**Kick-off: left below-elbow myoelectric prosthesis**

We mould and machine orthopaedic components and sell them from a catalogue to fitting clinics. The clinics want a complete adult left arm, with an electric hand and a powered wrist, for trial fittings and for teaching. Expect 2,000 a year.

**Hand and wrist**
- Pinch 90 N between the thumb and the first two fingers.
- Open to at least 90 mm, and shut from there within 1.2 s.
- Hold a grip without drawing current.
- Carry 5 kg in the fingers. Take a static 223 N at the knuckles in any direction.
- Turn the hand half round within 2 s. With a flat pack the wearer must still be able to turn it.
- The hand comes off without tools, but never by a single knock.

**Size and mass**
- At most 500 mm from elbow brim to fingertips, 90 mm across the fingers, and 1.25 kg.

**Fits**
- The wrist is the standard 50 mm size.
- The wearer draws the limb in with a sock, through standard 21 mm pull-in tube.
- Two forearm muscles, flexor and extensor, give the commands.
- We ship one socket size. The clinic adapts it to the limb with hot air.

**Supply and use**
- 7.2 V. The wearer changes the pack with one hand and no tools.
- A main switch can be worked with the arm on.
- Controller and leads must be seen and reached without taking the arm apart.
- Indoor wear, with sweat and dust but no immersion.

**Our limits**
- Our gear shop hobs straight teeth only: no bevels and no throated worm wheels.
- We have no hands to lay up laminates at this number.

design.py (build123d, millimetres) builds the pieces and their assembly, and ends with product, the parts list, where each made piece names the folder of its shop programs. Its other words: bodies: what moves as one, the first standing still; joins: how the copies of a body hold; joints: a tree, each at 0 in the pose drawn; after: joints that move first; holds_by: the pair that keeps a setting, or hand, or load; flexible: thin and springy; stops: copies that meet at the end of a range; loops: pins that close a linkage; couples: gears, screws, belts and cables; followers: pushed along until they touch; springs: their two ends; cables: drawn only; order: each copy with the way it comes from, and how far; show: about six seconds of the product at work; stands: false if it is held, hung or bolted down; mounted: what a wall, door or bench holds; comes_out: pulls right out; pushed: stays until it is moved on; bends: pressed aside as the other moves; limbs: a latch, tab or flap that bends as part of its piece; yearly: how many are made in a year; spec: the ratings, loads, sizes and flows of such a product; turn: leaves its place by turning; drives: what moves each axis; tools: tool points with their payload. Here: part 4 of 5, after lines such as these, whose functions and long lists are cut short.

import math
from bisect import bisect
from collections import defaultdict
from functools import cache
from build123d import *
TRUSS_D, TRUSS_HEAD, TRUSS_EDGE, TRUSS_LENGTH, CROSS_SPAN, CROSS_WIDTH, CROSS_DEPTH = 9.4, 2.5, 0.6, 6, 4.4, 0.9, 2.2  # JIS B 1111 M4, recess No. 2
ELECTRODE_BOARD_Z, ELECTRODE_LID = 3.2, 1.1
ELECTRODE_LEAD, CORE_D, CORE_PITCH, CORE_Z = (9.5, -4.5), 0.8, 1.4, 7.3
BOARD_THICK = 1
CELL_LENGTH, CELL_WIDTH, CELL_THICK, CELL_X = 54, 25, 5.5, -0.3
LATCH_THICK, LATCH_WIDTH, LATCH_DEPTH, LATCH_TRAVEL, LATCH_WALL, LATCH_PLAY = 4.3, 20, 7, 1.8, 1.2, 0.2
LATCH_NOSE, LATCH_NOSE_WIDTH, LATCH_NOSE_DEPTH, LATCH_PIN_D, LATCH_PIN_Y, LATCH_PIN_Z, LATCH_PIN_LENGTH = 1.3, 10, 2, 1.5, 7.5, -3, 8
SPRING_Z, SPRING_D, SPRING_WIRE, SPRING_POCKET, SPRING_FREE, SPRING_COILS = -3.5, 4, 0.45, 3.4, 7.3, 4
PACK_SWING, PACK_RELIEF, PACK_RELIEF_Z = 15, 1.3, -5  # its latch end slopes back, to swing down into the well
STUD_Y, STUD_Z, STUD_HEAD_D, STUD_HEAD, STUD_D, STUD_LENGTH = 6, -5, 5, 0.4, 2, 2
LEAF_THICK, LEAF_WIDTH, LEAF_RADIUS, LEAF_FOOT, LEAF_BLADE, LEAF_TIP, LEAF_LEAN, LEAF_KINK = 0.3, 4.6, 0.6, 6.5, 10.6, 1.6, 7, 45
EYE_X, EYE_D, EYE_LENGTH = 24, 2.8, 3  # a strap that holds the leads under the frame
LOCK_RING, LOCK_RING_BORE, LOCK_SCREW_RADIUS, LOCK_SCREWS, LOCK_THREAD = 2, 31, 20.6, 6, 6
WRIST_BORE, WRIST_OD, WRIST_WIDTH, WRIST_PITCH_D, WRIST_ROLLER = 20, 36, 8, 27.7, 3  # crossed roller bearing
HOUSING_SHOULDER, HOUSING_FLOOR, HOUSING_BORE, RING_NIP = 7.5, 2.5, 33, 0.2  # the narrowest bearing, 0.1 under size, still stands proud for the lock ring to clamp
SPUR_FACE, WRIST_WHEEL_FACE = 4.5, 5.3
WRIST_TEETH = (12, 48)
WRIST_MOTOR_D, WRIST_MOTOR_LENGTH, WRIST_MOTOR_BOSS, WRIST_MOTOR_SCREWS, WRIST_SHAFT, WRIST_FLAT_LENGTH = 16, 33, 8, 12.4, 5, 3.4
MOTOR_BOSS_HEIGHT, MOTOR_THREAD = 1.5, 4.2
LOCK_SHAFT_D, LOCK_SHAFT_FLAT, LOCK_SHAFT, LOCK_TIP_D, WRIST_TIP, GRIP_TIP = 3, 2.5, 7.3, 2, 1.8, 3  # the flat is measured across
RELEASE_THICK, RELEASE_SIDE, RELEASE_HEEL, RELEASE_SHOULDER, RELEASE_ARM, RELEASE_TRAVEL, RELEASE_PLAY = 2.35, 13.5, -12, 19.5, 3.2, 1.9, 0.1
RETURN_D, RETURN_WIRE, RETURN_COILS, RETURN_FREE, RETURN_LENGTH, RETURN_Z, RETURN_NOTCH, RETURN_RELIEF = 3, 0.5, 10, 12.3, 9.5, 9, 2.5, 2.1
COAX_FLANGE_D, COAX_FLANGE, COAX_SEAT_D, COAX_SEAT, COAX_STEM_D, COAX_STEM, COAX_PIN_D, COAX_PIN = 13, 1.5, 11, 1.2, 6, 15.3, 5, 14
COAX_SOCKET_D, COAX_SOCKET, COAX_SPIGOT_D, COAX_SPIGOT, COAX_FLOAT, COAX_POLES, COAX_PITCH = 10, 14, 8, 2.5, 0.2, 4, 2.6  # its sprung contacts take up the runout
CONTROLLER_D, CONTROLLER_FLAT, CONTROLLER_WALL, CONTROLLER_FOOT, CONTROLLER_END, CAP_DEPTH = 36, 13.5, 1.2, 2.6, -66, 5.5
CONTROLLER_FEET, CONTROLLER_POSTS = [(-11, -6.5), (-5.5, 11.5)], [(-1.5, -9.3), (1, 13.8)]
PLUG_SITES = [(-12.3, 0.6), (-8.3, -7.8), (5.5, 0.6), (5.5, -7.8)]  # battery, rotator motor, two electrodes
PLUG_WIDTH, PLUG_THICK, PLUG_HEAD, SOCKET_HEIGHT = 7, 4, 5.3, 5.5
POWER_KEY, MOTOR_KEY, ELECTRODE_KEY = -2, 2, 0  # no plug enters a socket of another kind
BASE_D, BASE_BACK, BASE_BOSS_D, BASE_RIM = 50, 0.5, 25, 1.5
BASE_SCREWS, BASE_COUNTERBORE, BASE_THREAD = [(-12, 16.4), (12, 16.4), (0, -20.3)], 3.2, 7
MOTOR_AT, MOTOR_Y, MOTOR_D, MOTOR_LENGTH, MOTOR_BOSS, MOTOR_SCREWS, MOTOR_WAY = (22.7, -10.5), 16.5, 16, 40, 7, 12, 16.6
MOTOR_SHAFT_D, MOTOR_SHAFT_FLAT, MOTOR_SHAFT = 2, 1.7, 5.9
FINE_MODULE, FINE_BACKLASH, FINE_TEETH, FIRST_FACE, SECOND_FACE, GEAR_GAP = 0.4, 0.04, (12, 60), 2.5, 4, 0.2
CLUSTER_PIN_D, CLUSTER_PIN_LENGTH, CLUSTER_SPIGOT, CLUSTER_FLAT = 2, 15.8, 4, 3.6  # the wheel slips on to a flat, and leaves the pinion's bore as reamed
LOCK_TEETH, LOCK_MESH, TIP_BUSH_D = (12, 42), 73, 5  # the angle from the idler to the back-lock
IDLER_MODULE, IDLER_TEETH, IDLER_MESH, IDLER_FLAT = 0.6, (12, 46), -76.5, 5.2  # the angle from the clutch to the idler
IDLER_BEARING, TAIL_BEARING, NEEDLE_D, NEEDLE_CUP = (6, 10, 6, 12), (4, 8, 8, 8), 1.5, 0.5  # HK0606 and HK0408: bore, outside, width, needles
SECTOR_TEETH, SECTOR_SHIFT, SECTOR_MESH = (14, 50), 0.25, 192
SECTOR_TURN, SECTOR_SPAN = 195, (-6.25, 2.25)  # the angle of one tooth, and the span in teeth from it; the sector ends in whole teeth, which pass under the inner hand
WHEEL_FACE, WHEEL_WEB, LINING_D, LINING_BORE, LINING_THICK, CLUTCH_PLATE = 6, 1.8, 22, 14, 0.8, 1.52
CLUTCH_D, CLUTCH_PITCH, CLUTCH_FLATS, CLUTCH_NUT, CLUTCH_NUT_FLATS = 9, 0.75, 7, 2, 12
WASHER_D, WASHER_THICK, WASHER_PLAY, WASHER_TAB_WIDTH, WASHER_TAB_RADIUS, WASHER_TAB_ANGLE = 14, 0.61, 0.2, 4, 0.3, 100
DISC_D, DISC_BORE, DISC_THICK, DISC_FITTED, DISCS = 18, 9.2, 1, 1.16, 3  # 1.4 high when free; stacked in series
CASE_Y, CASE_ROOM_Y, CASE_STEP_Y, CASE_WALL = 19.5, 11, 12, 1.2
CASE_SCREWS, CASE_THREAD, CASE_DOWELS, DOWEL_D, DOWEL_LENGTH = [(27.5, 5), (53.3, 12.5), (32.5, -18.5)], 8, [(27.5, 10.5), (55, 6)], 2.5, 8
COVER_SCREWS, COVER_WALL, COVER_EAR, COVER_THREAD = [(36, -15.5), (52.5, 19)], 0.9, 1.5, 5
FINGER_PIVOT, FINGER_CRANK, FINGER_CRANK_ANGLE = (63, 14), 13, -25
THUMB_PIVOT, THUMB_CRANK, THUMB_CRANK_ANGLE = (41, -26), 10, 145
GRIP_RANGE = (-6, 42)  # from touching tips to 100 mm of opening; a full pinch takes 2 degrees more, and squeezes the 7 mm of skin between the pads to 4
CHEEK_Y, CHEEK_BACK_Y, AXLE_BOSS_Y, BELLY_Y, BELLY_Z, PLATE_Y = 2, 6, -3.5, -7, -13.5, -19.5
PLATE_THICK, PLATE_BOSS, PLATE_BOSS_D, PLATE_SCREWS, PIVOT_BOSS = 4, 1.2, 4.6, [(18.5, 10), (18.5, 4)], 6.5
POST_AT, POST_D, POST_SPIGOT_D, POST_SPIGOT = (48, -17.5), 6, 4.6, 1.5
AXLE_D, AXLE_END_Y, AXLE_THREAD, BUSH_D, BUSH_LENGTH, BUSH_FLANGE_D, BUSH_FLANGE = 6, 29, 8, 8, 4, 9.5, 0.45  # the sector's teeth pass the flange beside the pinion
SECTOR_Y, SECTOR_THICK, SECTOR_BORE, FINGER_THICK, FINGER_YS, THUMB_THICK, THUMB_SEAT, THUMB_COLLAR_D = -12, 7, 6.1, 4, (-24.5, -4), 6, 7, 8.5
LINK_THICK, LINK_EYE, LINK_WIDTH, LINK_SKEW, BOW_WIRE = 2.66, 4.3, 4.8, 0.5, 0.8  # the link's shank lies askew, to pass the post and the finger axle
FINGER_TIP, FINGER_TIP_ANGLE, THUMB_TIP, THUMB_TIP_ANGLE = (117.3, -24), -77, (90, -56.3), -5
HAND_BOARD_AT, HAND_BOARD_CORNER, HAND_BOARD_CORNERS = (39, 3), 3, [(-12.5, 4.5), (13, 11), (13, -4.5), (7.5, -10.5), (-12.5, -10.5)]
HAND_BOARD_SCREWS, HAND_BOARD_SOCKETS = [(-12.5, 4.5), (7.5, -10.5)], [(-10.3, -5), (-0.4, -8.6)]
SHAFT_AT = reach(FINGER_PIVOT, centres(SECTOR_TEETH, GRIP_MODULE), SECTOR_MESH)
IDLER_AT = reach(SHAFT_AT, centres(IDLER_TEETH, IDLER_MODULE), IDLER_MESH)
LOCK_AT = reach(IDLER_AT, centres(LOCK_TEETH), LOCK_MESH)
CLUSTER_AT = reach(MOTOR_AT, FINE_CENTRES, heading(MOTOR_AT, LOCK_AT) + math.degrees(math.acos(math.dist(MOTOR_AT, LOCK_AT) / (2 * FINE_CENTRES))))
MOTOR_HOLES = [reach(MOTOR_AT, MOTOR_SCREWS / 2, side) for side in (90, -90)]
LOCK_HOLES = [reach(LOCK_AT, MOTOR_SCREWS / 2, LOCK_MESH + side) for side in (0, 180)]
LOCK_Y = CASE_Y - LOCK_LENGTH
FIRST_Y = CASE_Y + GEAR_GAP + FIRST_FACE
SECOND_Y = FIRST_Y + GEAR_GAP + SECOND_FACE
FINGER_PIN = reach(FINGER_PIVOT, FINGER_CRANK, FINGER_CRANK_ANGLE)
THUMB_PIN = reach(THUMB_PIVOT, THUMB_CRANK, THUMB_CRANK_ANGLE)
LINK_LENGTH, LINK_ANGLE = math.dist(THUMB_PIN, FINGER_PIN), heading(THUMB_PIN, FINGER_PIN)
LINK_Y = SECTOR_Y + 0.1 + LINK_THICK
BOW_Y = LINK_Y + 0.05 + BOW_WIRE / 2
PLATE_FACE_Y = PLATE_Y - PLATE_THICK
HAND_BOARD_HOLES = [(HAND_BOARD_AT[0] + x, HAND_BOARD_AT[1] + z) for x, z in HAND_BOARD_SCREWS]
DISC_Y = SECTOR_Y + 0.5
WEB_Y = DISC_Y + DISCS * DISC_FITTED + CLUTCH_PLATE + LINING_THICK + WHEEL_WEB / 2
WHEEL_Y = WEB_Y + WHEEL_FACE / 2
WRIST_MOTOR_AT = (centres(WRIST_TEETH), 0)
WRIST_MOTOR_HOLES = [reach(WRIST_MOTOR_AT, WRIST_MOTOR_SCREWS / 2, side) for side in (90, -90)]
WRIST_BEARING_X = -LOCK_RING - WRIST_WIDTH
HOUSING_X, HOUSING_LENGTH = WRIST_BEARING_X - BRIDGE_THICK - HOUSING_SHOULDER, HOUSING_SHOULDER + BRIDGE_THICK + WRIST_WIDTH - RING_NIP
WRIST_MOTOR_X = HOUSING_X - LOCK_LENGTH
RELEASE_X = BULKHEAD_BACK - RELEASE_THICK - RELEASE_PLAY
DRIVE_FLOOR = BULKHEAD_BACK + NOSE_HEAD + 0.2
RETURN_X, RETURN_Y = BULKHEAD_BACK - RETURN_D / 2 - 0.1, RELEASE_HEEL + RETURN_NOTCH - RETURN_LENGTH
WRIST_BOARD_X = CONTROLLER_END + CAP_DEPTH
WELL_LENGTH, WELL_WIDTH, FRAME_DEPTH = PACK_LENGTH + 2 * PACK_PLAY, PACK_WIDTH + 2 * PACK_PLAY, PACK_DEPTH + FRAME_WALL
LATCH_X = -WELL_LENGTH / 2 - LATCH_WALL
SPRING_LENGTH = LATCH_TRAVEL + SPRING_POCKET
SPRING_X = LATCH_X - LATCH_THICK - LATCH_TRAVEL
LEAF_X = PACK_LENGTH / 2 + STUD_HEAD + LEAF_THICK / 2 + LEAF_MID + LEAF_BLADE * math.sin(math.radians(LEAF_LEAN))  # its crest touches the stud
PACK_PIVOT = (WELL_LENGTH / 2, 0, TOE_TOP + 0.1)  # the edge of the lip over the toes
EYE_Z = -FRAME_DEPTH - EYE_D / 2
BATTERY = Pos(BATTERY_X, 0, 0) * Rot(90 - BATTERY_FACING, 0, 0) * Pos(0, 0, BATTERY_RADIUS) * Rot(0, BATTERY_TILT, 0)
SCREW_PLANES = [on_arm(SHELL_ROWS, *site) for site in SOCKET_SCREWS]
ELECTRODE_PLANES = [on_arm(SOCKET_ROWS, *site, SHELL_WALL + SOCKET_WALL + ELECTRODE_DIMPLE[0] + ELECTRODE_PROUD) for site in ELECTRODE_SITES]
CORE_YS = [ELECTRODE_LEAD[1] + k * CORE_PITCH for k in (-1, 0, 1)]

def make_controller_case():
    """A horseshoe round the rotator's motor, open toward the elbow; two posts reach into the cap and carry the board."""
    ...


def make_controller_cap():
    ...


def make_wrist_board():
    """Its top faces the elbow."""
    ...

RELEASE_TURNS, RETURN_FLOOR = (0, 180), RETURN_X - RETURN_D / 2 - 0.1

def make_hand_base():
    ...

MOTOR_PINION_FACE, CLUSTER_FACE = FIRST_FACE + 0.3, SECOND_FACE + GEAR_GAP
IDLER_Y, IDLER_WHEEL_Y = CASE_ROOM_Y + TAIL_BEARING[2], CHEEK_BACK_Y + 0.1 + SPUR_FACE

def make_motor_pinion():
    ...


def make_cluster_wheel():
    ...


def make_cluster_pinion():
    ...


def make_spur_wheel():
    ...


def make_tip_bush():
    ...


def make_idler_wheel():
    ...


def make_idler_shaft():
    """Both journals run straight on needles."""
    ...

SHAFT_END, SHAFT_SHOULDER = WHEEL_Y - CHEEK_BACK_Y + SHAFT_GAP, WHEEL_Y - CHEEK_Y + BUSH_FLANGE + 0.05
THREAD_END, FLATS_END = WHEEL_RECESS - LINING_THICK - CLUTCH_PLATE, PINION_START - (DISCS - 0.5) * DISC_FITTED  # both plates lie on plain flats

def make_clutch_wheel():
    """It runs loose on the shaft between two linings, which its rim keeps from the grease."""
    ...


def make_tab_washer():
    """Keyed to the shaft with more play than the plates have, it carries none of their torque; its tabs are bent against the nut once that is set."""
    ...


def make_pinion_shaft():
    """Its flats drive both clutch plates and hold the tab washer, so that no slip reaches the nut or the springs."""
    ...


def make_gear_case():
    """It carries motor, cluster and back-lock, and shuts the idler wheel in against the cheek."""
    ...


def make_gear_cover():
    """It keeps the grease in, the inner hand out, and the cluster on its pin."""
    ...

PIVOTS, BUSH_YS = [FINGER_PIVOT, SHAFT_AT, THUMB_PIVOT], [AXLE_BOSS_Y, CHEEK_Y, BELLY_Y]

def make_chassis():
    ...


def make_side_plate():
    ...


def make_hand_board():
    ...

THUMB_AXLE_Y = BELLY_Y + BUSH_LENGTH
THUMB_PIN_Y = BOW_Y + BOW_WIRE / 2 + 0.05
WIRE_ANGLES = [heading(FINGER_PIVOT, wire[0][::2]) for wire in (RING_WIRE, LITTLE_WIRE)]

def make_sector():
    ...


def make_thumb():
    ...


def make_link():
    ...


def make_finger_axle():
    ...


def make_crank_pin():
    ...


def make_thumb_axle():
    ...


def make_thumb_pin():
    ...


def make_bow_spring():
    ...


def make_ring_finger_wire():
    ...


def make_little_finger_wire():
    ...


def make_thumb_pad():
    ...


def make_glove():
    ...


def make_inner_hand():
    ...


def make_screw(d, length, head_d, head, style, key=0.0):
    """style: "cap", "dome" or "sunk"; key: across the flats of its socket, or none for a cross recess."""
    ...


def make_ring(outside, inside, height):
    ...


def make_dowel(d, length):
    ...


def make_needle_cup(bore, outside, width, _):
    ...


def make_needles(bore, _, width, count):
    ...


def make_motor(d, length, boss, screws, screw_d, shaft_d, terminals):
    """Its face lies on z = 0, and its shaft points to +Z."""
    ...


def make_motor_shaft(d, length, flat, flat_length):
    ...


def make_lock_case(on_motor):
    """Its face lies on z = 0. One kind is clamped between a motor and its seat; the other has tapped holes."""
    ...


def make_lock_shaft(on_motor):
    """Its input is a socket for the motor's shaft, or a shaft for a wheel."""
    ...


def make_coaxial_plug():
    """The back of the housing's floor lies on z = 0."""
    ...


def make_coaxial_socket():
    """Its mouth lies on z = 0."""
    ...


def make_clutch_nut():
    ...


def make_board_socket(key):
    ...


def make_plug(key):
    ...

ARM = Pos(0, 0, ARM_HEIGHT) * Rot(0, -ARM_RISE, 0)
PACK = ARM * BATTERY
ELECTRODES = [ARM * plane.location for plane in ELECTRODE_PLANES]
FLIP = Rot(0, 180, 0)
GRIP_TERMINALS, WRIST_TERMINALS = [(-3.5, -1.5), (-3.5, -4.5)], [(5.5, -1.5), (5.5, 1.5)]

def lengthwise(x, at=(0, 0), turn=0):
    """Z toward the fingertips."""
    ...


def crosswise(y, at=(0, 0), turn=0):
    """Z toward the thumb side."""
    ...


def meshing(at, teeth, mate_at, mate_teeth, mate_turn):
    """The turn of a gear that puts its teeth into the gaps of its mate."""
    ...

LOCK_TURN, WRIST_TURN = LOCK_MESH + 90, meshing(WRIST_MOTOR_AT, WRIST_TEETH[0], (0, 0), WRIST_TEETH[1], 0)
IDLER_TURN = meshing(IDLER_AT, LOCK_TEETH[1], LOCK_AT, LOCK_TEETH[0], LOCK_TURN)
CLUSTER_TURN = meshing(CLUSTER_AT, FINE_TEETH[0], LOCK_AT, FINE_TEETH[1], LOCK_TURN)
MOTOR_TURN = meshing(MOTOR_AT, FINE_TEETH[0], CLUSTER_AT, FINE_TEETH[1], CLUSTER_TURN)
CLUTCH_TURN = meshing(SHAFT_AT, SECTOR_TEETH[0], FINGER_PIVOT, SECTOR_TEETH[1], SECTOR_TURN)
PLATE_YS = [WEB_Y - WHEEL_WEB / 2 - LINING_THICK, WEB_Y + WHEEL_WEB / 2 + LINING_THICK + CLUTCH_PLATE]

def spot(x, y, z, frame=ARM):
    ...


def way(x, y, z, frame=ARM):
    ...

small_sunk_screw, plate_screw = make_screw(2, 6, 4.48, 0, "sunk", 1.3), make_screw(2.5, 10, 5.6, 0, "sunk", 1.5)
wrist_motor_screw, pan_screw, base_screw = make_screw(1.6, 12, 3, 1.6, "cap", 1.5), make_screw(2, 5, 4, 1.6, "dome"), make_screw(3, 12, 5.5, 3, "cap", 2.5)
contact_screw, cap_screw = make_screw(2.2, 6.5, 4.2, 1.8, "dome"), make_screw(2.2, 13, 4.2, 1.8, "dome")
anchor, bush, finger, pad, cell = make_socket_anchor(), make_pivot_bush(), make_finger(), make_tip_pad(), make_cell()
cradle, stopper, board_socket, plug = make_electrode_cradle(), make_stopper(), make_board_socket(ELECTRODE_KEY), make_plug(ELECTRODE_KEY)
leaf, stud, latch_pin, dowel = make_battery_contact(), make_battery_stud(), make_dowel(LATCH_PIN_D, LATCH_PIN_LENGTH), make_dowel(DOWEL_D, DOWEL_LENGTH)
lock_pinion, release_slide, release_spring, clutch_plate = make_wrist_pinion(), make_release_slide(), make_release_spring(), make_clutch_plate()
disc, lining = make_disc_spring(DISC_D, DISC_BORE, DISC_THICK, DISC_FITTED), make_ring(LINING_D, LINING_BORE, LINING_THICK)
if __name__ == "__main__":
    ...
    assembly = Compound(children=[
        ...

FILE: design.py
        *[lengthwise(HOUSING_X + HOUSING_FLOOR, hole) * wrist_motor_screw for hole in WRIST_MOTOR_HOLES],  # Wrist motor screw
        lengthwise(HOUSING_X) * make_coaxial_plug(),  # Coaxial plug-1
        lengthwise(WRIST_BOARD_X) * make_controller_case(),  # Controller case-1
        *[lengthwise(HOUSING_X - CONTROLLER_FOOT, foot) * FLIP * pan_screw for foot in CONTROLLER_FEET],  # Pan screw
        lengthwise(WRIST_BOARD_X + BOARD_THICK) * FLIP * make_wrist_board(),  # Wrist board-1
        lengthwise(WRIST_BOARD_X, PLUG_SITES[0], 180) * FLIP * make_board_socket(POWER_KEY),  # Power socket-1
        lengthwise(WRIST_BOARD_X, PLUG_SITES[1]) * FLIP * make_board_socket(MOTOR_KEY),  # Motor socket-1
        *[lengthwise(WRIST_BOARD_X, site) * FLIP * board_socket for site in PLUG_SITES[2:]],  # Board socket
        lengthwise(CONTROLLER_END) * make_controller_cap(),  # Controller cap-1
        *[lengthwise(CONTROLLER_END, post) * FLIP * cap_screw for post in CONTROLLER_POSTS],  # Cap screw
        lengthwise(WRIST_BOARD_X - SOCKET_HEIGHT, PLUG_SITES[0], 180) * FLIP * make_plug(POWER_KEY),  # Power plug-1
        lengthwise(WRIST_BOARD_X - SOCKET_HEIGHT, PLUG_SITES[1]) * FLIP * make_plug(MOTOR_KEY),  # Motor plug-1
        *[lengthwise(WRIST_BOARD_X - SOCKET_HEIGHT, site) * FLIP * plug for site in PLUG_SITES[2:]],  # Plug
        lengthwise(0) * make_hand_base(),  # Hand base-1
        *[lengthwise(BASE_BACK + BASE_COUNTERBORE, hole) * FLIP * base_screw for hole in BASE_SCREWS],  # Base screw
        ARM * make_chassis(),  # Chassis-1
        *[lengthwise(RELEASE_X, turn=turn) * release_slide for turn in RELEASE_TURNS],  # Release slide
        *[lengthwise(RETURN_X, turn=turn) * Pos(RETURN_Y, RETURN_Z) * Rot(0, 90, 0) * release_spring for turn in RELEASE_TURNS],  # Release spring
        lengthwise(DRIVE_FLOOR - COAX_SOCKET) * make_coaxial_socket(),  # Coaxial socket-1
        crosswise(CASE_Y) * make_gear_case(),  # Gear case-1
        *[crosswise(CHEEK_BACK_Y + DOWEL_LENGTH / 2, hole) * dowel for hole in CASE_DOWELS],  # Case dowel
        *[crosswise(CHEEK_Y, hole) * plate_screw for hole in CASE_SCREWS[:2]],  # Case screw
        crosswise(BELLY_Y, CASE_SCREWS[2]) * make_screw(2.5, 20, 5.6, 0, "sunk", 1.5),  # Long case screw-1
        crosswise(CASE_Y) * make_gear_cover(),  # Gear cover-1
        *[crosswise(CASE_Y + COVER_EAR, hole) * FLIP * pan_screw for hole in COVER_SCREWS],  # Pan screw
        crosswise(MOTOR_Y, MOTOR_AT) * FLIP * make_motor(MOTOR_D, MOTOR_LENGTH, MOTOR_BOSS, MOTOR_SCREWS, 2, MOTOR_SHAFT_D, GRIP_TERMINALS),  # Grip motor-1
        crosswise(MOTOR_Y, MOTOR_AT, MOTOR_TURN) * FLIP * make_motor_shaft(MOTOR_SHAFT_D, MOTOR_SHAFT, MOTOR_SHAFT_FLAT, MOTOR_PINION_FACE),  # Grip motor shaft-1
        *[crosswise(CASE_Y, hole) * FLIP * small_sunk_screw for hole in MOTOR_HOLES],  # Grip motor screw
        crosswise(MOTOR_Y + MOTOR_SHAFT - MOTOR_PINION_FACE, MOTOR_AT, MOTOR_TURN) * FLIP * make_motor_pinion(),  # Motor pinion-1
        crosswise(SECOND_Y + GEAR_GAP, CLUSTER_AT) * make_dowel(CLUSTER_PIN_D, CLUSTER_PIN_LENGTH),  # Cluster pin-1
        crosswise(FIRST_Y, CLUSTER_AT, CLUSTER_TURN) * make_cluster_wheel(),  # Cluster wheel-1
        crosswise(SECOND_Y, CLUSTER_AT, CLUSTER_TURN) * make_cluster_pinion(),  # Cluster pinion-1
        crosswise(SECOND_Y, LOCK_AT, LOCK_TURN) * make_spur_wheel(),  # Spur wheel-1
        crosswise(LOCK_Y, LOCK_AT, LOCK_TURN) * make_lock_case(False),  # Grip back-lock-1
        crosswise(LOCK_Y, LOCK_AT, LOCK_TURN) * make_lock_shaft(False),  # Grip back-lock shaft-1
        *[crosswise(CASE_ROOM_Y, hole) * small_sunk_screw for hole in LOCK_HOLES],  # Back-lock screw
        crosswise(LOCK_Y - LOCK_SHAFT + SPUR_FACE, LOCK_AT, LOCK_TURN) * lock_pinion,  # Grip pinion-1
        crosswise(CHEEK_BACK_Y, LOCK_AT) * make_tip_bush(),  # Tip bush-1
        crosswise(IDLER_Y, IDLER_AT, IDLER_TURN) * make_idler_shaft(),  # Idler shaft-1
        crosswise(IDLER_WHEEL_Y, IDLER_AT, IDLER_TURN) * make_idler_wheel(),  # Idler wheel-1
        crosswise(CHEEK_BACK_Y, IDLER_AT) * make_needle_cup(*IDLER_BEARING),  # Idler bearing cup-1
        crosswise(CHEEK_BACK_Y, IDLER_AT) * make_needles(*IDLER_BEARING),  # Idler bearing needles-1
        crosswise(IDLER_Y, IDLER_AT) * make_needle_cup(*TAIL_BEARING),  # Tail bearing cup-1
        crosswise(IDLER_Y, IDLER_AT) * make_needles(*TAIL_BEARING),  # Tail bearing needles-1
        crosswise(WHEEL_Y, SHAFT_AT, meshing(SHAFT_AT, IDLER_TEETH[1], IDLER_AT, IDLER_TEETH[0], IDLER_TURN)) * make_clutch_wheel(),  # Clutch wheel-1
        crosswise(WHEEL_Y, SHAFT_AT, CLUTCH_TURN) * make_pinion_shaft(),  # Pinion shaft-1
        *[crosswise(DISC_Y + (k + (k + 1) % 2) * DISC_FITTED, SHAFT_AT) * Rot(0, 180 * k, 0) * disc for k in range(DISCS)],  # Clutch spring
        *[crosswise(y, SHAFT_AT, CLUTCH_TURN) * clutch_plate for y in PLATE_YS],  # Clutch plate
        *[crosswise(y, SHAFT_AT) * lining for y in (WEB_Y - WHEEL_WEB / 2, WEB_Y + WHEEL_WEB / 2 + LINING_THICK)],  # Clutch lining
        crosswise(PLATE_YS[1], SHAFT_AT, CLUTCH_TURN) * FLIP * make_tab_washer(),  # Tab washer-1
        crosswise(PLATE_YS[1] + WASHER_THICK + CLUTCH_NUT, SHAFT_AT, CLUTCH_TURN) * make_clutch_nut(),  # Clutch nut-1
        *[crosswise(y, pivot) * FLIP * bush for y, pivot in zip(BUSH_YS, PIVOTS)],  # Pivot bush
        *[crosswise(PLATE_Y, pivot) * bush for pivot in PIVOTS],  # Pivot bush
        crosswise(PLATE_Y) * make_side_plate(),  # Side plate-1
        *[crosswise(PLATE_FACE_Y, hole) * plate_screw for hole in PLATE_SCREWS + [POST_AT]],  # Plate screw
        crosswise(PLATE_FACE_Y - PLATE_BOSS, HAND_BOARD_AT) * make_hand_board(),  # Hand board-1
        *[crosswise(PLATE_FACE_Y - PLATE_BOSS - BOARD_THICK, hole) * pan_screw for hole in HAND_BOARD_HOLES],  # Pan screw
        crosswise(SECTOR_Y, FINGER_PIVOT, SECTOR_TURN) * make_sector(),  # Sector-1
        crosswise(AXLE_END_Y, FINGER_PIVOT) * make_finger_axle(),  # Finger axle-1
        crosswise(FINGER_YS[1], FINGER_PIN) * make_crank_pin(),  # Crank pin-1
        *[crosswise(y) * finger for y in FINGER_YS],  # Finger
        crosswise(FINGER_YS[0] - FINGER_THICK, FINGER_PIVOT) * make_ring(7, 3.2, 0.5),  # Axle washer-1
        crosswise(FINGER_YS[0] - FINGER_THICK - 0.5, FINGER_PIVOT) * make_screw(3, 6, 5.7, 1.65, "dome", 2),  # Axle screw-1
        ARM * make_ring_finger_wire(),  # Ring finger wire-1
        ARM * make_little_finger_wire(),  # Little finger wire-1
        crosswise(SECTOR_Y) * make_thumb(),  # Thumb-1
        crosswise(THUMB_AXLE_Y, THUMB_PIVOT) * make_thumb_axle(),  # Thumb axle-1
        crosswise(THUMB_PIN_Y, THUMB_PIN) * make_thumb_pin(),  # Thumb pin-1
        crosswise(LINK_Y, THUMB_PIN, LINK_ANGLE) * make_link(),  # Link-1
        crosswise(BOW_Y, THUMB_PIN, LINK_ANGLE) * make_bow_spring(),  # Bow spring-1
        *[crosswise(y - FINGER_THICK / 2, FINGER_TIP, FINGER_TIP_ANGLE) * Plane.YZ.location * pad for y in FINGER_YS],  # Tip pad
        crosswise(SECTOR_Y - THUMB_THICK + FINGER_THICK / 2, THUMB_TIP, THUMB_TIP_ANGLE) * Plane.YZ.location * make_thumb_pad(),  # Thumb pad-1
        ARM * make_inner_hand(),  # Inner hand-1
        ARM * make_glove(),  # Glove-1
    ])


# ---- The product

def copies(name, *numbers):
    return [f"{name}-{k}" for k in numbers or (1,)]


def made(folder, material, finish, **more):
    return {"folder": folder, "material": material, "finish": finish, **more}


def thread(male, d, pitch, start, end, at=(0, 0)):
    return {"male": male, "d": d, "pitch": pitch, "from": [*at, start], "to": [*at, end]}


def motor_threads(d, pitch, spacing):
    return [thread(False, d, pitch, 0, -MOTOR_THREAD, (0, side * spacing / 2)) for side in (1, -1)]


def hinge(name, on, moves, frame, **more):
    return {"name": name, "type": "hinge", "on": on, "moves": moves, "at": spot(0, 0, 0, frame), "axis": way(0, 0, 1, frame), **more}


def gears(follows, drive, ratio, *between):
    return {"follows": follows, "drive": drive, "ratio": ratio, "between": list(between)}


def put(names, direction=None, travel=0, frame=ARM, **more):
    step = {"put": [names] if isinstance(names, str) else names, **more}
    return {**step, "from": way(*Vector(direction).normalized(), frame), "travel": travel} if direction else step


def put_by(name, *moves):
    return {"put": [name], "path": [way(*move) for move in moves]}


def group(name, *steps):
    return {"group": name, "steps": list(steps)}


def lead(body, d, finish, *points):
    """A cable through points in the arm's frame."""
    points = [Vector(p) for p in points]
    chords = [(b - a).normalized() for a, b in zip(points, points[1:])]
    return {"d": d, "finish": finish, "through": [[body, spot(*p), way(*(a + b).normalized())] for p, a, b in zip(points, chords[:1] + chords, chords + chords[-1:])]}


def within(frame, *points):
    return [(frame * Pos(*p)).position for p in points]


def from_plug(k, side=0):
    y, z = PLUG_SITES[k]
    return [(WRIST_BOARD_X - SOCKET_HEIGHT - PLUG_HEAD - run, y, z + side) for run in (0, 3)]


def electrode_steps(k):
    frame = ELECTRODES[k - 1]
    return group(f"electrode {k}", put(f"Electrode case-{k}"), put(copies("Electrode contact", 3 * k - 2, 3 * k - 1, 3 * k), (0, 0, -1), 10, frame),
                 put(f"Electrode board-{k}", (0, 0, 1), 12, frame), put(f"Electrode lid-{k}", (0, 0, 1), 6, frame),
                 put(f"Electrode stopper-{k}", (0, 0, 1), 4, frame), put(f"Electrode cradle-{k}", (0, 0, -1), 10, frame))


def from_inside(name, plane, depth):
    """In at the elbow end, along the middle and out to the wall."""
    middle = plane.origin - plane.z_dir * depth
    return put_by(name, middle - plane.origin, Vector(-245, 0, 8) - middle, (-110, 0, 45))


OUT, ELBOW, THUMB_SIDE, FAR_SIDE = (1, 0, 0), (-1, 0, 0), (0, -1, 0), (0, 1, 0)
SKIN, BEIGE, GREY = "#cfa988 plastic", "#d0ac7c plastic", "#a49fa6 plastic"
ALLOY, GEAR_STEEL, SPRING_STEEL, SKIN_STEEL = "aluminium 7075-T6", "alloy steel 42CrMo4", "stainless spring steel 301", "stainless steel 316"
CASE_PLASTIC = "PC-ABS V0"
WRIST_MOTOR = "planetary gear motor 16 x 33, 7.2 V, 4 ohm, 68 rpm, 0.3 N m rated, 0.48 N m peak at 1.1 A"
GRIP_MOTOR = "coreless DC motor 16 x 40, 7.2 V, 0.97 ohm, 10400 rpm, 11.6 mN m rated, 21 mN m peak at 3.2 A"
WRIST_LOCK, GRIP_LOCK = (f"two-way roller back-lock 16 x 6, {drive} input, passes 0.5 N m, holds 1.2 N m" for drive in ("socket", "shaft"))
WRIST_BEARING = "crossed roller bearing 20 x 36 x 8, split outer ring, 3.1 kN"
IDLER_NEEDLES, TAIL_NEEDLES = "drawn cup needle bearing HK0606, 6 x 10 x 6", "drawn cup needle bearing HK0408, 4 x 8 x 8"
WRIST_BEARING_RINGS = [f"Wrist bearing {ring} ring-1" for ring in ("outer", "inner")]
IDLER_BEARING_PARTS, TAIL_BEARING_PARTS = ([f"{name} bearing {part}-1" for part in ("cup", "needles")] for name in ("Idler", "Tail"))
PLUGS, SOCKETS = ["Power plug-1", "Motor plug-1", *copies("Plug", 1, 2)], ["Power socket-1", "Motor socket-1", *copies("Board socket", 1, 2)]
CLUTCH_STACK = [*copies("Clutch spring", 1, 2, 3), "Clutch plate-1", "Clutch lining-1", "Clutch wheel-1", "Clutch lining-2", "Clutch plate-2", "Tab washer-1", "Clutch nut-1"]
SLIP_STACK = ["Wrist clutch lining-1", "Wrist wheel-1", "Wrist clutch lining-2", "Wrist clutch plate-1", *copies("Wrist clutch spring", 1, 2, 3), "Wrist circlip-1"]
RELEASES = [(k, lengthwise(RETURN_X, turn=turn)) for k, turn in enumerate(RELEASE_TURNS, 1)]
HAND_OFF, PACK_OUT = 45, 70
PACK_WAY = (-math.cos(math.radians(PACK_SWING)), 0, math.sin(math.radians(PACK_SWING)))
FINGER_FRAME, THUMB_FRAME = crosswise(SECTOR_Y, FINGER_PIVOT), crosswise(SECTOR_Y, THUMB_PIVOT)
FINGER_BOX, THUMB_BOX = [[64, -45, -45], [135, 45, 40]], [[30, -45, -72], [109.5, 45, -34]]
CELL_END = CELL_X + CELL_LENGTH / 2
ELECTRODE_RUNS = [(-105, 12, 6), (-140, 18, 16), (-165, 19, 25)], [(-105, 8, -13), (-140, 7, -22), (-165, 1, -31)]
HAND_PLUG_Y = PLATE_FACE_Y - PLATE_BOSS - BOARD_THICK - 1.2
HAND_PLUGS = [(HAND_BOARD_AT[0] + x + dx, HAND_BOARD_AT[1] + z + dz) for (x, z), (dx, dz) in zip(HAND_BOARD_SOCKETS, ((-4, 0), (0, -4)))]
LEAD_X, MOTOR_END_Y = DRIVE_FLOOR + COAX_SPIGOT / 2, MOTOR_Y - MOTOR_LENGTH

product = {
    "name": "Below-elbow myoelectric prosthesis with wrist rotator",
    "yearly": 2000,  # of the adult size
    "pieces": {
        "Forearm shell": made("forearm_shell", "PA6-GF30", "#d4b08c plastic", inside="black plastic"),
        "Inner socket": made("inner_socket", "TPU", "#e3d5a0 plastic"),
        "Pull-in tube": made("pull_in_tube", "PVC", "#d5b090 plastic"),
        "Socket anchor": made("socket_anchor", SKIN_STEEL, "stainless steel"),
        "Socket screw": {"bought": "truss head screw JIS B 1111 M4 x 6, cross recess", "finish": "stainless steel", "material": SKIN_STEEL, "grams": 1.3,
                         "threads": [thread(True, 4, 0.7, 0, -TRUSS_LENGTH)]},
        "Electrode case": made("electrode_case", CASE_PLASTIC, BEIGE),
        "Electrode board": made("electrode_board", "FR4", "green plastic"),
        "Electrode lid": made("electrode_lid", CASE_PLASTIC, BEIGE),
        "Electrode stopper": {"bought": "beaded silicone stopper for a 3 mm hole", "finish": BEIGE, "material": "silicone", "grams": 0.02},
        "Electrode cradle": made("electrode_cradle", "TPU", BEIGE),
        "Electrode contact": made("electrode_contact", "titanium grade 2", "stainless steel"),
        "Battery frame": made("battery_frame", CASE_PLASTIC, BEIGE),
        "Battery latch": made("battery_latch", "acetal (POM)", BEIGE),
        "Latch spring": made("latch_spring", "stainless steel 304", "stainless steel"),
        "Latch pin": {"bought": "ISO2338 1.5x8"},
        "Battery contact": made("battery_contact", "phosphor bronze", "brass", flexible=True),
        "Battery ejector": made("battery_ejector", SPRING_STEEL, "stainless steel", flexible=True),
        "Contact screw": {"bought": "TAPPING 2.2x6.5"},
        "Battery case": made("battery_case", CASE_PLASTIC, BEIGE),
        "Battery lid": made("battery_lid", CASE_PLASTIC, BEIGE),
        "Cell": {"bought": "lithium pouch cell 552552, 3.7 V, 0.8 Ah, 6 C, 5.5 x 25 x 54 with protection board and thermistor", "finish": "aluminium", "grams": 16},
        "Battery stud": made("battery_stud", "brass C360", "brass"),
        "Wrist collar": made("wrist_collar", "aluminium 6061-T6", "aluminium"),
        "Rotator housing": made("rotator_housing", "aluminium 6061-T6", "aluminium"),
        "Rotator screw": {"bought": "ISO10642 M3x10"},
        "Wrist bearing outer ring": {"bought": WRIST_BEARING, "finish": "steel", "material": "bearing steel 100Cr6", "grams": 23.6},

        "Wrist bearing inner ring": {"bought": WRIST_BEARING, "finish": "steel", "material": "bearing steel 100Cr6", "grams": 16.4},
        "Lock ring": made("lock_ring", ALLOY, "aluminium"),
        "Lock ring screw": {"bought": "ISO10642 M2x6"},
        "Pinion bridge": made("pinion_bridge", "phosphor bronze", "bronze"),
        "Wrist spindle": made("wrist_spindle", GEAR_STEEL, "blackened steel"),
        "Wrist wheel": made("wrist_wheel", GEAR_STEEL, "blackened steel"),
        "Wrist clutch lining": {"bought": "dry friction disc 20 x 14 x 0.5, friction 0.35 on steel", "finish": "#4a4038 plastic", "material": "phenolic laminate", "grams": 0.15},
        "Wrist clutch plate": made("wrist_clutch_plate", SPRING_STEEL, "stainless steel"),
        "Wrist clutch spring": {"bought": "disc spring DIN 2093 C, 20 x 10.2 x 0.5, 254 N", "finish": "blackened steel", "material": "spring steel 51CrV4", "grams": 0.91, "flexible": True},
        "Wrist circlip": {"bought": "shaft circlip DIN 471 10 x 1, groove 9.6 x 1.1", "finish": "blackened spring steel", "material": "spring steel", "grams": 0.427, "flexible": True},
        "Wrist motor": {"bought": WRIST_MOTOR, "finish": "steel", "grams": 31, "threads": motor_threads(1.6, 0.35, WRIST_MOTOR_SCREWS)},
        "Wrist motor shaft": {"bought": WRIST_MOTOR, "finish": "steel", "material": "hardened shaft steel", "grams": 1},
        "Wrist back-lock": {"bought": WRIST_LOCK, "finish": "steel", "material": "bearing steel 100Cr6", "grams": 6.5},
        "Wrist back-lock shaft": {"bought": WRIST_LOCK, "finish": "steel", "material": "hardened shaft steel", "grams": 1.2},
        "Wrist pinion": made("wrist_pinion", GEAR_STEEL, "blackened steel"),
        "Wrist motor screw": {"bought": "ISO4762 M1.6x12"},
        "Coaxial plug": {"bought": "rotating coaxial plug, 4 poles, 5 mm, 5 A, gold-plated, with lead", "finish": "brass", "grams": 4},
        "Controller case": made("controller_case", CASE_PLASTIC, GREY),
        "Pan screw": {"bought": "ISO7045 M2x5"},
        "Wrist board": made("wrist_board", "FR4", "green plastic"),
        "Power socket": {"bought": "keyed board socket, 2 x 3 ways, 2 mm pitch, 3 A a way", "finish": "black plastic", "grams": 0.4},
        "Motor socket": {"bought": "board socket with its key at one side, 2 ways, 2.54 mm pitch, 3 A a way", "finish": "black plastic", "grams": 0.3},
        "Board socket": {"bought": "board socket with its key in the middle, 3 ways, 2 mm pitch, 3 A a way", "finish": "black plastic", "grams": 0.3},
        "Controller cap": made("controller_cap", CASE_PLASTIC, GREY),
        "Cap screw": {"bought": "TAPPING 2.2x13"},
        "Power plug": {"bought": "keyed cable plug, 2 x 3 ways, 2 mm pitch, 3 A a way", "finish": "#b8a690 plastic", "grams": 0.5},
        "Motor plug": {"bought": "cable plug with its key at one side, 2 ways, 2.54 mm pitch, 3 A a way", "finish": "#b8a690 plastic", "grams": 0.4},
        "Plug": {"bought": "cable plug with its key in the middle, 3 ways, 2 mm pitch, 3 A a way", "finish": "#b8a690 plastic", "grams": 0.4},
        "Hand base": made("hand_base", ALLOY, "aluminium"),
        "Base screw": {"bought": "ISO4762 M3x12"},
        "Chassis": made("chassis", ALLOY, "aluminium"),
        "Release slide": made("release_slide", "stainless steel 304", "stainless steel"),
        "Release spring": made("release_spring", "stainless steel 304", "stainless steel"),
        "Coaxial socket": {"bought": "rotating coaxial socket, 4 poles, 5 mm, 5 A, sprung gold-plated contacts, with flat lead", "finish": "black plastic", "grams": 2.5},
        "Gear case": made("gear_case", ALLOY, "aluminium"),
        "Case dowel": {"bought": "ISO2338 2.5x8"},
        "Case screw": {"bought": "ISO10642 M2.5x10"},
        "Long case screw": {"bought": "ISO10642 M2.5x20"},
        "Gear cover": made("gear_cover", "acetal (POM)", GREY),
        "Grip motor": {"bought": GRIP_MOTOR, "finish": "steel", "grams": 42, "threads": motor_threads(2, 0.4, MOTOR_SCREWS)},
        "Grip motor shaft": {"bought": GRIP_MOTOR, "finish": "steel", "material": "hardened shaft steel", "grams": 0.4},
        "Grip motor screw": {"bought": "ISO10642 M2x6"},
        "Motor pinion": made("motor_pinion", "brass C360", "brass"),
        "Cluster pin": {"bought": "needle roller 2 x 15.8, DIN 5402-3, 1.99 to 2 across, 60 HRC", "finish": "steel", "material": "bearing steel 100Cr6", "grams": 0.39},
        "Cluster wheel": made("cluster_wheel", GEAR_STEEL, "blackened steel"),
        "Cluster pinion": made("cluster_pinion", "phosphor bronze", "bronze"),
        "Spur wheel": made("spur_wheel", GEAR_STEEL, "blackened steel"),
        "Grip back-lock": {"bought": GRIP_LOCK, "finish": "steel", "material": "bearing steel 100Cr6", "grams": 7, "threads": motor_threads(2, 0.4, MOTOR_SCREWS)},
        "Grip back-lock shaft": {"bought": GRIP_LOCK, "finish": "steel", "material": "hardened shaft steel", "grams": 1.8},
        "Back-lock screw": {"bought": "ISO10642 M2x6"},
        "Grip pinion": made("wrist_pinion", GEAR_STEEL, "blackened steel"),
        "Tip bush": made("tip_bush", "phosphor bronze", "bronze"),
        "Idler shaft": made("idler_shaft", "case-hardening steel 16MnCr5", "steel"),
        "Idler wheel": made("idler_wheel", GEAR_STEEL, "blackened steel"),
        "Idler bearing cup": {"bought": IDLER_NEEDLES, "finish": "steel", "material": "case-hardened sheet steel", "grams": 0.9},
        "Idler bearing needles": {"bought": IDLER_NEEDLES, "finish": "steel", "material": "bearing steel 100Cr6", "grams": 0.6},
        "Tail bearing cup": {"bought": TAIL_NEEDLES, "finish": "steel", "material": "case-hardened sheet steel", "grams": 0.9},
        "Tail bearing needles": {"bought": TAIL_NEEDLES, "finish": "steel", "material": "bearing steel 100Cr6", "grams": 0.7},
        "Clutch wheel": made("clutch_wheel", GEAR_STEEL, "blackened steel"),
        "Pinion shaft": made("pinion_shaft", GEAR_STEEL, "blackened steel", threads=[thread(True, CLUTCH_D, CLUTCH_PITCH, SHAFT_SHOULDER, THREAD_END)]),
        "Clutch spring": {"bought": "disc spring DIN 2093 A, 18 x 9.2 x 1, 1250 N", "finish": "blackened steel", "material": "spring steel 51CrV4", "grams": 1.48},
        "Clutch plate": made("clutch_plate", SPRING_STEEL, "stainless steel"),
        "Clutch lining": {"bought": "dry friction disc 22 x 14 x 0.8, friction 0.35 on steel", "finish": "#4a4038 plastic", "material": "phenolic laminate", "grams": 0.35},
        "Tab washer": made("tab_washer", "stainless steel 304", "stainless steel", set=True),
        "Clutch nut": {"bought": "thin steel lock nut M9 x 0.75, 12 across flats, 2 thick", "finish": "zinc steel", "material": "steel C45", "grams": 1, "threads": [thread(False, CLUTCH_D, CLUTCH_PITCH, 0, CLUTCH_NUT)]},
        "Pivot bush": made("pivot_bush", "phosphor bronze", "bronze"),
        "Side plate": made("side_plate", ALLOY, "aluminium"),
        "Plate screw": {"bought": "ISO10642 M2.5x10"},
        "Hand board": made("hand_board", "FR4", "green plastic"),
        "Sector": made("sector", GEAR_STEEL, "blackened steel"),
        "Finger axle": made("finger_axle", GEAR_STEEL, "blackened steel"),
        "Crank pin": made("crank_pin", GEAR_STEEL, "blackened steel"),
        "Finger": made("finger", ALLOY, "aluminium"),
        "Axle washer": {"bought": "ISO7089 M3"},
        "Axle screw": {"bought": "ISO7380 M3x6"},
        "Ring finger wire": made("ring_finger_wire", SPRING_STEEL, "stainless steel"),
        "Little finger wire": made("little_finger_wire", SPRING_STEEL, "stainless steel"),
        "Thumb": made("thumb", ALLOY, "aluminium"),
        "Thumb axle": made("thumb_axle", GEAR_STEEL, "blackened steel"),
        "Thumb pin": made("thumb_pin", GEAR_STEEL, "blackened steel"),
        "Link": made("link", GEAR_STEEL, "blackened steel"),
        "Bow spring": made("bow_spring", SPRING_STEEL, "stainless steel", flexible=True),
        "Tip pad": made("tip_pad", "TPU", "#d9c3a5 plastic"),
        "Thumb pad": made("thumb_pad", "TPU", "#d9c3a5 plastic"),
        "Inner hand": made("inner_hand", "silicone", "#dcc0a4 plastic"),
        "Glove": made("glove", "silicone", SKIN),
    },
    "bodies": {
        "forearm": ["Forearm shell-1"],
        "battery": ["Battery case-1", "Battery lid-1", *copies("Cell", 1, 2), *copies("Battery stud", 1, 2)],
        "latch": ["Battery latch-1"],
        "wrist rotor": ["Wrist motor shaft-1", "Wrist back-lock shaft-1", "Wrist pinion-1"],
        "spindle": ["Wrist spindle-1", WRIST_BEARING_RINGS[1], *SLIP_STACK],
        "hand": ["Chassis-1", "Hand base-1", *copies("Base screw", 1, 2, 3), *copies("Release spring", 1, 2), "Coaxial socket-1", "Gear case-1", *copies("Case dowel", 1, 2), *copies("Case screw", 1, 2),
                 "Long case screw-1", "Gear cover-1", "Grip motor-1", *copies("Grip motor screw", 1, 2), "Cluster pin-1", "Grip back-lock-1", *copies("Back-lock screw", 1, 2), "Tip bush-1",
                 *IDLER_BEARING_PARTS, *TAIL_BEARING_PARTS, *copies("Pan screw", 3, 4, 5, 6), *copies("Pivot bush", *range(1, 7)), "Side plate-1", *copies("Plate screw", 1, 2, 3),
                 "Hand board-1", "Inner hand-1", "Glove-1"],
        **{f"release {k}": [f"Release slide-{k}"] for k, _ in RELEASES},
        "grip rotor": ["Grip motor shaft-1", "Motor pinion-1"],
        "cluster": ["Cluster pinion-1", "Cluster wheel-1"],
        "back-lock": ["Grip back-lock shaft-1", "Spur wheel-1", "Grip pinion-1"],
        "idler": ["Idler shaft-1", "Idler wheel-1"],
        "clutch": ["Pinion shaft-1", *CLUTCH_STACK],
        "fingers": ["Finger axle-1", "Sector-1", "Crank pin-1", *copies("Finger", 1, 2), "Axle washer-1", "Axle screw-1", "Ring finger wire-1", "Little finger wire-1", *copies("Tip pad", 1, 2)],
        "link": ["Link-1", "Bow spring-1"],
        "thumb": ["Thumb-1", "Thumb axle-1", "Thumb pin-1", "Thumb pad-1"],
    },
    # Every machine screw takes medium threadlocker.
    "joins": [
        *[[name, "Forearm shell-1", "glue"] for name in ("Wrist collar-1", "Battery frame-1")],  # in epoxy, on roughened and primed faces
        *[[f"Socket anchor-{k}", "Forearm shell-1", "press"] for k, _ in enumerate(SCREW_PLANES, 1)],  # knurled
        ["Pull-in tube-1", "Inner socket-1", "glue"],  # polyurethane adhesive over a primer; the tube is free in the shell
        *[[f"Electrode cradle-{k}", "Inner socket-1", "glue"] for k in (1, 2)],  # pegs in silicone adhesive, which peels for a change
        *[[f"Electrode {part}-{k}", f"Electrode {on}-{k}", join] for k in (1, 2) for part, on, join in (("lid", "case", "glue"), ("stopper", "lid", "snap"), ("cradle", "case", "press"))],
        *[[f"Electrode contact-{k + 1}", f"Electrode {part}-{k // 3 + 1}", "glue"] for k in range(6) for part in ("case", "board")],  # conductive epoxy at the board
        *[[name, "Battery frame-1", "glue"] for name in ("Latch pin-1", "Latch pin-2", "Battery ejector-1")],
        *[[name, "Battery case-1", "glue"] for name in ("Battery stud-1", "Battery stud-2", "Cell-1")], ["Cell-2", "Cell-1", "glue"],
        ["Battery lid-1", "Battery case-1", "weld"],  # ultrasonic, on a shear joint; the pack is changed whole
        *[[*pair, "glue"] for pair in (("Wrist pinion-1", "Wrist back-lock shaft-1"), ("Motor pinion-1", "Grip motor shaft-1"), ("Spur wheel-1", "Grip back-lock shaft-1"),
                                       ("Grip pinion-1", "Grip back-lock shaft-1"), ("Idler wheel-1", "Idler shaft-1"), ("Cluster wheel-1", "Cluster pinion-1"))],  # each is driven by a flat; retaining compound keeps it on
        ["Coaxial plug-1", "Rotator housing-1", "glue"], ["Coaxial socket-1", "Chassis-1", "glue"], [WRIST_BEARING_RINGS[1], "Wrist spindle-1", "press"], ["Wrist circlip-1", "Wrist spindle-1", "snap"],
        *[[socket, "Wrist board-1", "solder"] for socket in SOCKETS], *[[*pair, "press"] for pair in zip(PLUGS, SOCKETS)],  # the plugs hold by their contacts' spring
        ["Cluster pin-1", "Gear case-1", "glue"], [TAIL_BEARING_PARTS[0], "Gear case-1", "press"],
        *[[name, "Chassis-1", "press"] for name in ("Tip bush-1", IDLER_BEARING_PARTS[0], *copies("Case dowel", 1, 2))],
        *[[f"Pivot bush-{k}", "Chassis-1" if k <= 3 else "Side plate-1", "press"] for k in range(1, 7)],
        ["Sector-1", "Finger axle-1", "press"], *[[name, "Finger axle-1", "glue"] for name in ("Ring finger wire-1", "Little finger wire-1")],
        *[[name, "Crank pin-1", "press"] for name in ("Sector-1", "Finger-1", "Finger-2")],
        ["Thumb axle-1", "Thumb-1", "press"], ["Thumb pin-1", "Thumb-1", "press"],
        *[[f"Tip pad-{k}", f"Finger-{k}", "press"] for k in (1, 2)], ["Thumb pad-1", "Thumb-1", "press"],
        ["Inner hand-1", "Hand base-1", "snap"], ["Glove-1", "Inner hand-1", "press"],  # the glove is stretched on all over and held by its shape
    ],
    "joints": [
        hinge("wrist", "forearm", "spindle", lengthwise(WRIST_BEARING_X + WRIST_WIDTH / 2)),
        hinge("wrist rotor", "forearm", "wrist rotor", lengthwise(HOUSING_X, WRIST_MOTOR_AT)),
        {"name": "hand off", "type": "slide", "on": "spindle", "moves": "hand", "at": spot(0, 0, 0), "axis": way(*OUT), "range": [0, HAND_OFF],
         "comes_out": True, "after": {f"release {k}": RELEASE_TRAVEL for k, _ in RELEASES}, "holds_by": ["Release slide-1", "Wrist spindle-1"]},
        *[{"name": f"release {k}", "type": "slide", "on": "hand", "moves": f"release {k}", "at": spot(RELEASE_X + RELEASE_THICK / 2, 0, 0), "axis": way(-1, 0, 0, frame), "range": [0, RELEASE_TRAVEL]}
          for k, frame in RELEASES],
        hinge("grip", "hand", "fingers", FINGER_FRAME, range=list(GRIP_RANGE)),
        hinge("clutch", "hand", "clutch", crosswise(SECTOR_Y, SHAFT_AT)),
        hinge("idler", "hand", "idler", crosswise(CHEEK_BACK_Y, IDLER_AT)),
        hinge("back-lock", "hand", "back-lock", crosswise(LOCK_Y, LOCK_AT)),
        hinge("cluster", "hand", "cluster", crosswise(FIRST_Y, CLUSTER_AT)),
        hinge("grip rotor", "hand", "grip rotor", crosswise(MOTOR_Y, MOTOR_AT)),
        hinge("link", "fingers", "link", crosswise(LINK_Y - LINK_THICK / 2, FINGER_PIN)),
        hinge("thumb", "hand", "thumb", THUMB_FRAME),
        {"name": "latch", "type": "slide", "on": "forearm", "moves": "latch", "at": spot(LATCH_X, 0, LATCH_PIN_Z, PACK), "axis": way(-1, 0, 0, PACK), "range": [0, LATCH_TRAVEL]},
        {"name": "battery", "type": "turn-slide", "on": "forearm", "moves": "battery", "at": spot(*PACK_PIVOT, PACK), "axis": way(*PACK_WAY, PACK), "about": way(0, 1, 0, PACK),
         "range": {"turn": [0, PACK_SWING], "slide": [0, PACK_OUT]}, "comes_out": True, "after": {"latch": LATCH_TRAVEL, "battery.turn": PACK_SWING}, "holds_by": ["Battery latch-1", "Battery case-1"]},
    ],
    "stops": [*[{"joint": "latch", "at": at, "between": ["Battery latch-1", "Battery frame-1"]} for at in (0, LATCH_TRAVEL)],
              *[{"joint": f"release {k}", "at": at, "between": [f"Release slide-{k}", "Hand base-1"]} for k, _ in RELEASES for at in (0, RELEASE_TRAVEL)],
              {"joint": "hand off", "at": 0, "between": ["Hand base-1", WRIST_BEARING_RINGS[1]]}, {"joint": "battery.turn", "at": 0, "between": ["Battery case-1", "Battery frame-1"]},
              {"joint": "grip", "at": GRIP_RANGE[1], "between": ["Crank pin-1", "Side plate-1"]}],
    "loops": [{"between": ["link", "thumb"], "at": spot(0, 0, 0, crosswise(LINK_Y - LINK_THICK / 2, THUMB_PIN)), "axis": way(*THUMB_SIDE)}],
    "couples": [
        gears("wrist rotor", "wrist", -WRIST_TEETH[1] / WRIST_TEETH[0], "Wrist pinion-1", "Wrist wheel-1"),
        gears("clutch", "grip", -SECTOR_TEETH[1] / SECTOR_TEETH[0], "Pinion shaft-1", "Sector-1"),
        gears("idler", "clutch", -IDLER_TEETH[1] / IDLER_TEETH[0], "Idler shaft-1", "Clutch wheel-1"),
        gears("back-lock", "idler", -LOCK_TEETH[1] / LOCK_TEETH[0], "Grip pinion-1", "Idler wheel-1"),
        gears("cluster", "back-lock", -FINE_TEETH[1] / FINE_TEETH[0], "Cluster pinion-1", "Spur wheel-1"),
        gears("grip rotor", "cluster", -FINE_TEETH[1] / FINE_TEETH[0], "Motor pinion-1", "Cluster wheel-1"),
    ],
    "limbs": [{"name": f"{cover.lower()} {digits}", "of": f"{cover}-1", "box": box, "at": spot(0, 0, 0, frame), "axis": way(*THUMB_SIDE), "range": swing}
              for cover in ("Inner hand", "Glove") for digits, box, frame, swing in (("thumb", THUMB_BOX, THUMB_FRAME, [-37, 8]), ("fingers", FINGER_BOX, FINGER_FRAME, list(GRIP_RANGE)))],
    "followers": [{"joint": f"{cover} {digits}", "between": [f"{cover} {digits}", pusher], "pushed": True}
                  for digits, pad in (("fingers", "Tip pad-1"), ("thumb", "Thumb pad-1")) for cover, pusher in (("inner hand", pad), ("glove", f"inner hand {digits}"))],
    "springs": [{"copy": "Latch spring-1", "from": ["forearm", spot(SPRING_X, 0, SPRING_Z, PACK)], "to": ["latch", spot(SPRING_X + SPRING_LENGTH, 0, SPRING_Z, PACK)]},
                *[{"copy": f"Release spring-{k}", "from": ["hand", spot(RETURN_Y, RETURN_Z, 0, frame)], "to": [f"release {k}", spot(RETURN_Y + RETURN_LENGTH, RETURN_Z, 0, frame)]} for k, frame in RELEASES]],
    "bends": [[f"Battery contact-{k}", name] for k in (1, 2) for name in (f"Battery stud-{k}", "Battery case-1")] + [["Battery ejector-1", "Battery case-1"]],
    "drives": [
        {"joint": "wrist", "by": ["Wrist motor-1", "Wrist motor shaft-1"], "rated": 1.08, "peak": 1.7, "speed": 102, "brake": True},  # 4 to 1 at 90 %; the back-lock holds it until the clutch slips at 4 N m
        {"joint": "grip", "by": ["Grip motor-1", "Grip motor shaft-1"], "rated": 8.3, "peak": 15, "speed": 52, "brake": True},
    ],
    "tools": [{"on": "Finger-2", "at": spot(92, -8, -20), "payload_kg": 5}],
    # Rails: 7.2 V, 3.2 A peak (the motors run in turn), from the two cells by the studs, the leaf contacts with their soldered leads, the power plug, a 5 A fuse
    # and a transistor against reversal to the wrist board, and on through the coaxial plug to the hand board; 5 V, 20 mA, from a regulator on each board.
    # The coaxial plug's poles bear 5 A: 7.2 V, ground, the switched 7.2 V back to the wrist board's regulator, and the hand's command.
    # Wrist motor, 1.1 A: bridge of the wrist board, by the motor plug. Electrodes: 5 V and one signal each, by their plugs to the wrist board's controller.
    # Grip motor, 3.2 A: bridge of the hand board, by its two leads and their plug. The back-locks need no current.
    # The slide switch on the hand board, pushed through the glove, feeds both regulators: off, or with the hand taken off, both bridges are shut. Taking the pack out cuts everything.
    # There are no encoders. Each controller holds its motor's current by pulses, and cuts off 0.1 s after that limit, or after 3 s of grip or 10 s of wrist in any case.
    # A flat pack, 6.4 V, would still stall the grip motor at 4.2 A and the wrist's at 1.4 A, so both limits are reached on any charge.
    "cables": [
        *[lead("forearm", 1.1, "#7a3b2a plastic", *from_plug(0, side * 0.55), (-88, -12, 0.4 + side * 0.55), (-97, -9, -2 + side * 0.55),
               *within(BATTERY, *[(x, side * y, z) for x, y, z in ((13.5, 0.6, -24), (16, 0.6, -18.5), (EYE_X - 2, 0.6, EYE_Z), (EYE_X + 3, 0.6, EYE_Z), (34, 1, EYE_Z), (38, 2.4, EYE_Z),
                                                                  (LEAF_X + LEAF_FOOT - 0.6, STUD_Y - 1, -FRAME_DEPTH - LEAF_THICK - 0.5))])) for side in (-1, 1)],
        *[lead("forearm", 0.9, "black plastic", *from_plug(1, side * 0.5), (-79, -4, -10 + side * 0.5), (-81, 5, -13 + side * 0.5), (-78, 15, -12 + side * 0.5), (-71, 20, -5 + side),
               *[(WRIST_MOTOR_X - WRIST_MOTOR_LENGTH - run, WRIST_MOTOR_AT[0] + WRIST_TERMINALS[0][0], side * WRIST_TERMINALS[1][1]) for run in (5, 2)]) for side in (-1, 1)],
        *[lead("forearm", CORE_D, "black plastic", *from_plug(k + 2, core), *[(x, y, z + core) for x, y, z in run],
               *within(plane.location, *[(x, y, CORE_Z + rise) for x, rise in ((24, 0.6), (17, 0), (12.5, 0), (10.2, -1), (ELECTRODE_LEAD[0], ELECTRODE_BOARD_Z + BOARD_THICK + 0.1 - CORE_Z))]))
          for k, (plane, run) in enumerate(zip(ELECTRODE_PLANES, ELECTRODE_RUNS)) for core, y in zip((-0.9, 0, 0.9), CORE_YS)],
        lead("forearm", 2.4, "grey plastic", (HOUSING_X - COAX_FLANGE, 0, 0), (-35, 0, 0), (-52, -5, 2), (WRIST_BOARD_X + BOARD_THICK, -5, 2)),
        lead("hand", 1.2, "grey plastic", (LEAD_X, -COAX_SPIGOT_D / 2, 0), (LEAD_X, -12, 0), (LEAD_X, -21, 0), (LEAD_X + 1.3, -24.6, 0), (LEAD_X + 5, -26.4, -1), (HAND_PLUGS[0][0], HAND_PLUG_Y, HAND_PLUGS[0][1])),  # flat, four cores
        *[lead("hand", 1, finish, (MOTOR_AT[0] - x, MOTOR_END_Y - 1.5, MOTOR_AT[1] + z), (30, -26, MOTOR_AT[1] + z - 1.5), (34 + k, HAND_PLUG_Y, -14 - k), (HAND_PLUGS[1][0] - 1 + k, HAND_PLUG_Y, HAND_PLUGS[1][1]))
          for k, finish, (x, z) in zip((0, 2), ("red plastic", "black plastic"), GRIP_TERMINALS)],
        *[lead("battery", 0.8, finish, *within(BATTERY, *ends)) for finish, ends in (("red plastic", [(CELL_END, -12, -10.3), (28.9, -STUD_Y - 1, STUD_Z - 1)]), ("black plastic", [(CELL_END, 12, -4.8), (28.9, STUD_Y + 1, STUD_Z)]),
                                                                                    ("blue plastic", [(CELL_END + 0.4, 10, -10.3), (CELL_END + 0.4, 10, -6.3)]))],
    ],
    "order": [
        group("clutch", put("Pinion shaft-1"), *[put(name, FAR_SIDE, 20) for name in CLUTCH_STACK]),
        group("cluster", put("Cluster pinion-1"), put("Cluster wheel-1", THUMB_SIDE, 8)),
        group("thumb", put("Thumb-1"), put("Thumb axle-1", FAR_SIDE, 16), put("Thumb pad-1", (1, 0, 0), 14, crosswise(0, turn=THUMB_TIP_ANGLE))),
        group("digits", put("Sector-1"), put("Finger axle-1", THUMB_SIDE, 52), put("Crank pin-1", THUMB_SIDE, 20), put("Link-1", FAR_SIDE, 12), put("@thumb", THUMB_SIDE, 25),
              put("Bow spring-1", FAR_SIDE, 12), put("Thumb pin-1", FAR_SIDE, 14), put("Finger-2", FAR_SIDE, 40)),
        group("gear case", put("Gear case-1"), put(TAIL_BEARING_PARTS, THUMB_SIDE, 16), put("Cluster pin-1", FAR_SIDE, 12), put(["Grip back-lock-1", "Grip back-lock shaft-1"], FAR_SIDE, 20),
              put(copies("Back-lock screw", 1, 2), THUMB_SIDE, 14), put("Grip pinion-1", THUMB_SIDE, 10), put(["Grip motor-1", "Grip motor shaft-1"], THUMB_SIDE, 20),
              put(copies("Grip motor screw", 1, 2), FAR_SIDE, 14), *[put(name, FAR_SIDE, 10) for name in ("Motor pinion-1", "@cluster", "Spur wheel-1", "Gear cover-1")], put(copies("Pan screw", 3, 4), FAR_SIDE, 14)),
        group("base", put("Hand base-1"), *[put(name, OUT, 8) for name in copies("Release slide", 1, 2)], put(copies("Release spring", 1, 2), OUT, 8)),
        group("plate", put("Side plate-1"), put(copies("Pivot bush", 4, 5, 6), FAR_SIDE, 8)),
        group("mechanism", put("Chassis-1"), put(copies("Pivot bush", 1, 2, 3), THUMB_SIDE, 30), put(["Tip bush-1", *copies("Case dowel", 1, 2)], FAR_SIDE, 24), put(IDLER_BEARING_PARTS, FAR_SIDE, 24),
              put("Coaxial socket-1", ELBOW, 10), put("@base", ELBOW, 18), put(copies("Base screw", 1, 2, 3), ELBOW, 18), put("Idler shaft-1", THUMB_SIDE, 44), put("Idler wheel-1", FAR_SIDE, 24),
              put("@gear case", FAR_SIDE, 55), put([*copies("Case screw", 1, 2), "Long case screw-1"], THUMB_SIDE, 40), put("@clutch", THUMB_SIDE, 34),
              put("@digits", THUMB_SIDE, 60), put("@plate", THUMB_SIDE, 16), put(copies("Plate screw", 1, 2, 3), THUMB_SIDE, 14), put("Finger-1", THUMB_SIDE, 10),
              put("Axle washer-1", THUMB_SIDE, 6), put("Axle screw-1", THUMB_SIDE, 10), put("Hand board-1", THUMB_SIDE, 10), put(copies("Pan screw", 5, 6), THUMB_SIDE, 10),
              *[put(name, (1, 0, 0), 70, crosswise(0, turn=angle)) for name, angle in zip(("Ring finger wire-1", "Little finger wire-1"), WIRE_ANGLES)],
              put(copies("Tip pad", 1, 2), (1, 0, 0), 14, crosswise(0, turn=FINGER_TIP_ANGLE))),
        group("wrist motor", put(["Wrist motor-1", "Wrist motor shaft-1"]), put(["Wrist back-lock-1", "Wrist back-lock shaft-1"], OUT, 8), put("Wrist pinion-1", OUT, 10)),
        group("spindle", put("Wrist spindle-1"), put(WRIST_BEARING_RINGS, OUT, 26), *[put(name, ELBOW, 10) for name in SLIP_STACK]),
        group("board", put("Wrist board-1"), put(SOCKETS, ELBOW, 8)),
        group("rotator", put("Rotator housing-1"), put("@wrist motor", ELBOW, 14), put(copies("Wrist motor screw", 1, 2), OUT, 26),
              put("Pinion bridge-1", OUT, 14), put("@spindle", OUT, 22), put("Lock ring-1", OUT, 18), put(copies("Lock ring screw", *range(1, LOCK_SCREWS + 1)), OUT, 22),
              put("Coaxial plug-1", ELBOW, 75), put("Controller case-1", ELBOW, 45),
              put(copies("Pan screw", 1, 2), ELBOW, 46), put("@board", ELBOW, 8), put("Controller cap-1", ELBOW, 28), put(copies("Cap screw", 1, 2), ELBOW, 16)),
        electrode_steps(1), electrode_steps(2),
        group("socket", put("Inner socket-1"), *[from_inside(f"@electrode {k}", plane, 16) for k, plane in enumerate(ELECTRODE_PLANES, 1)]),
        group("latch", put("Battery latch-1"), put("Latch spring-1", ELBOW, 6, PACK)),
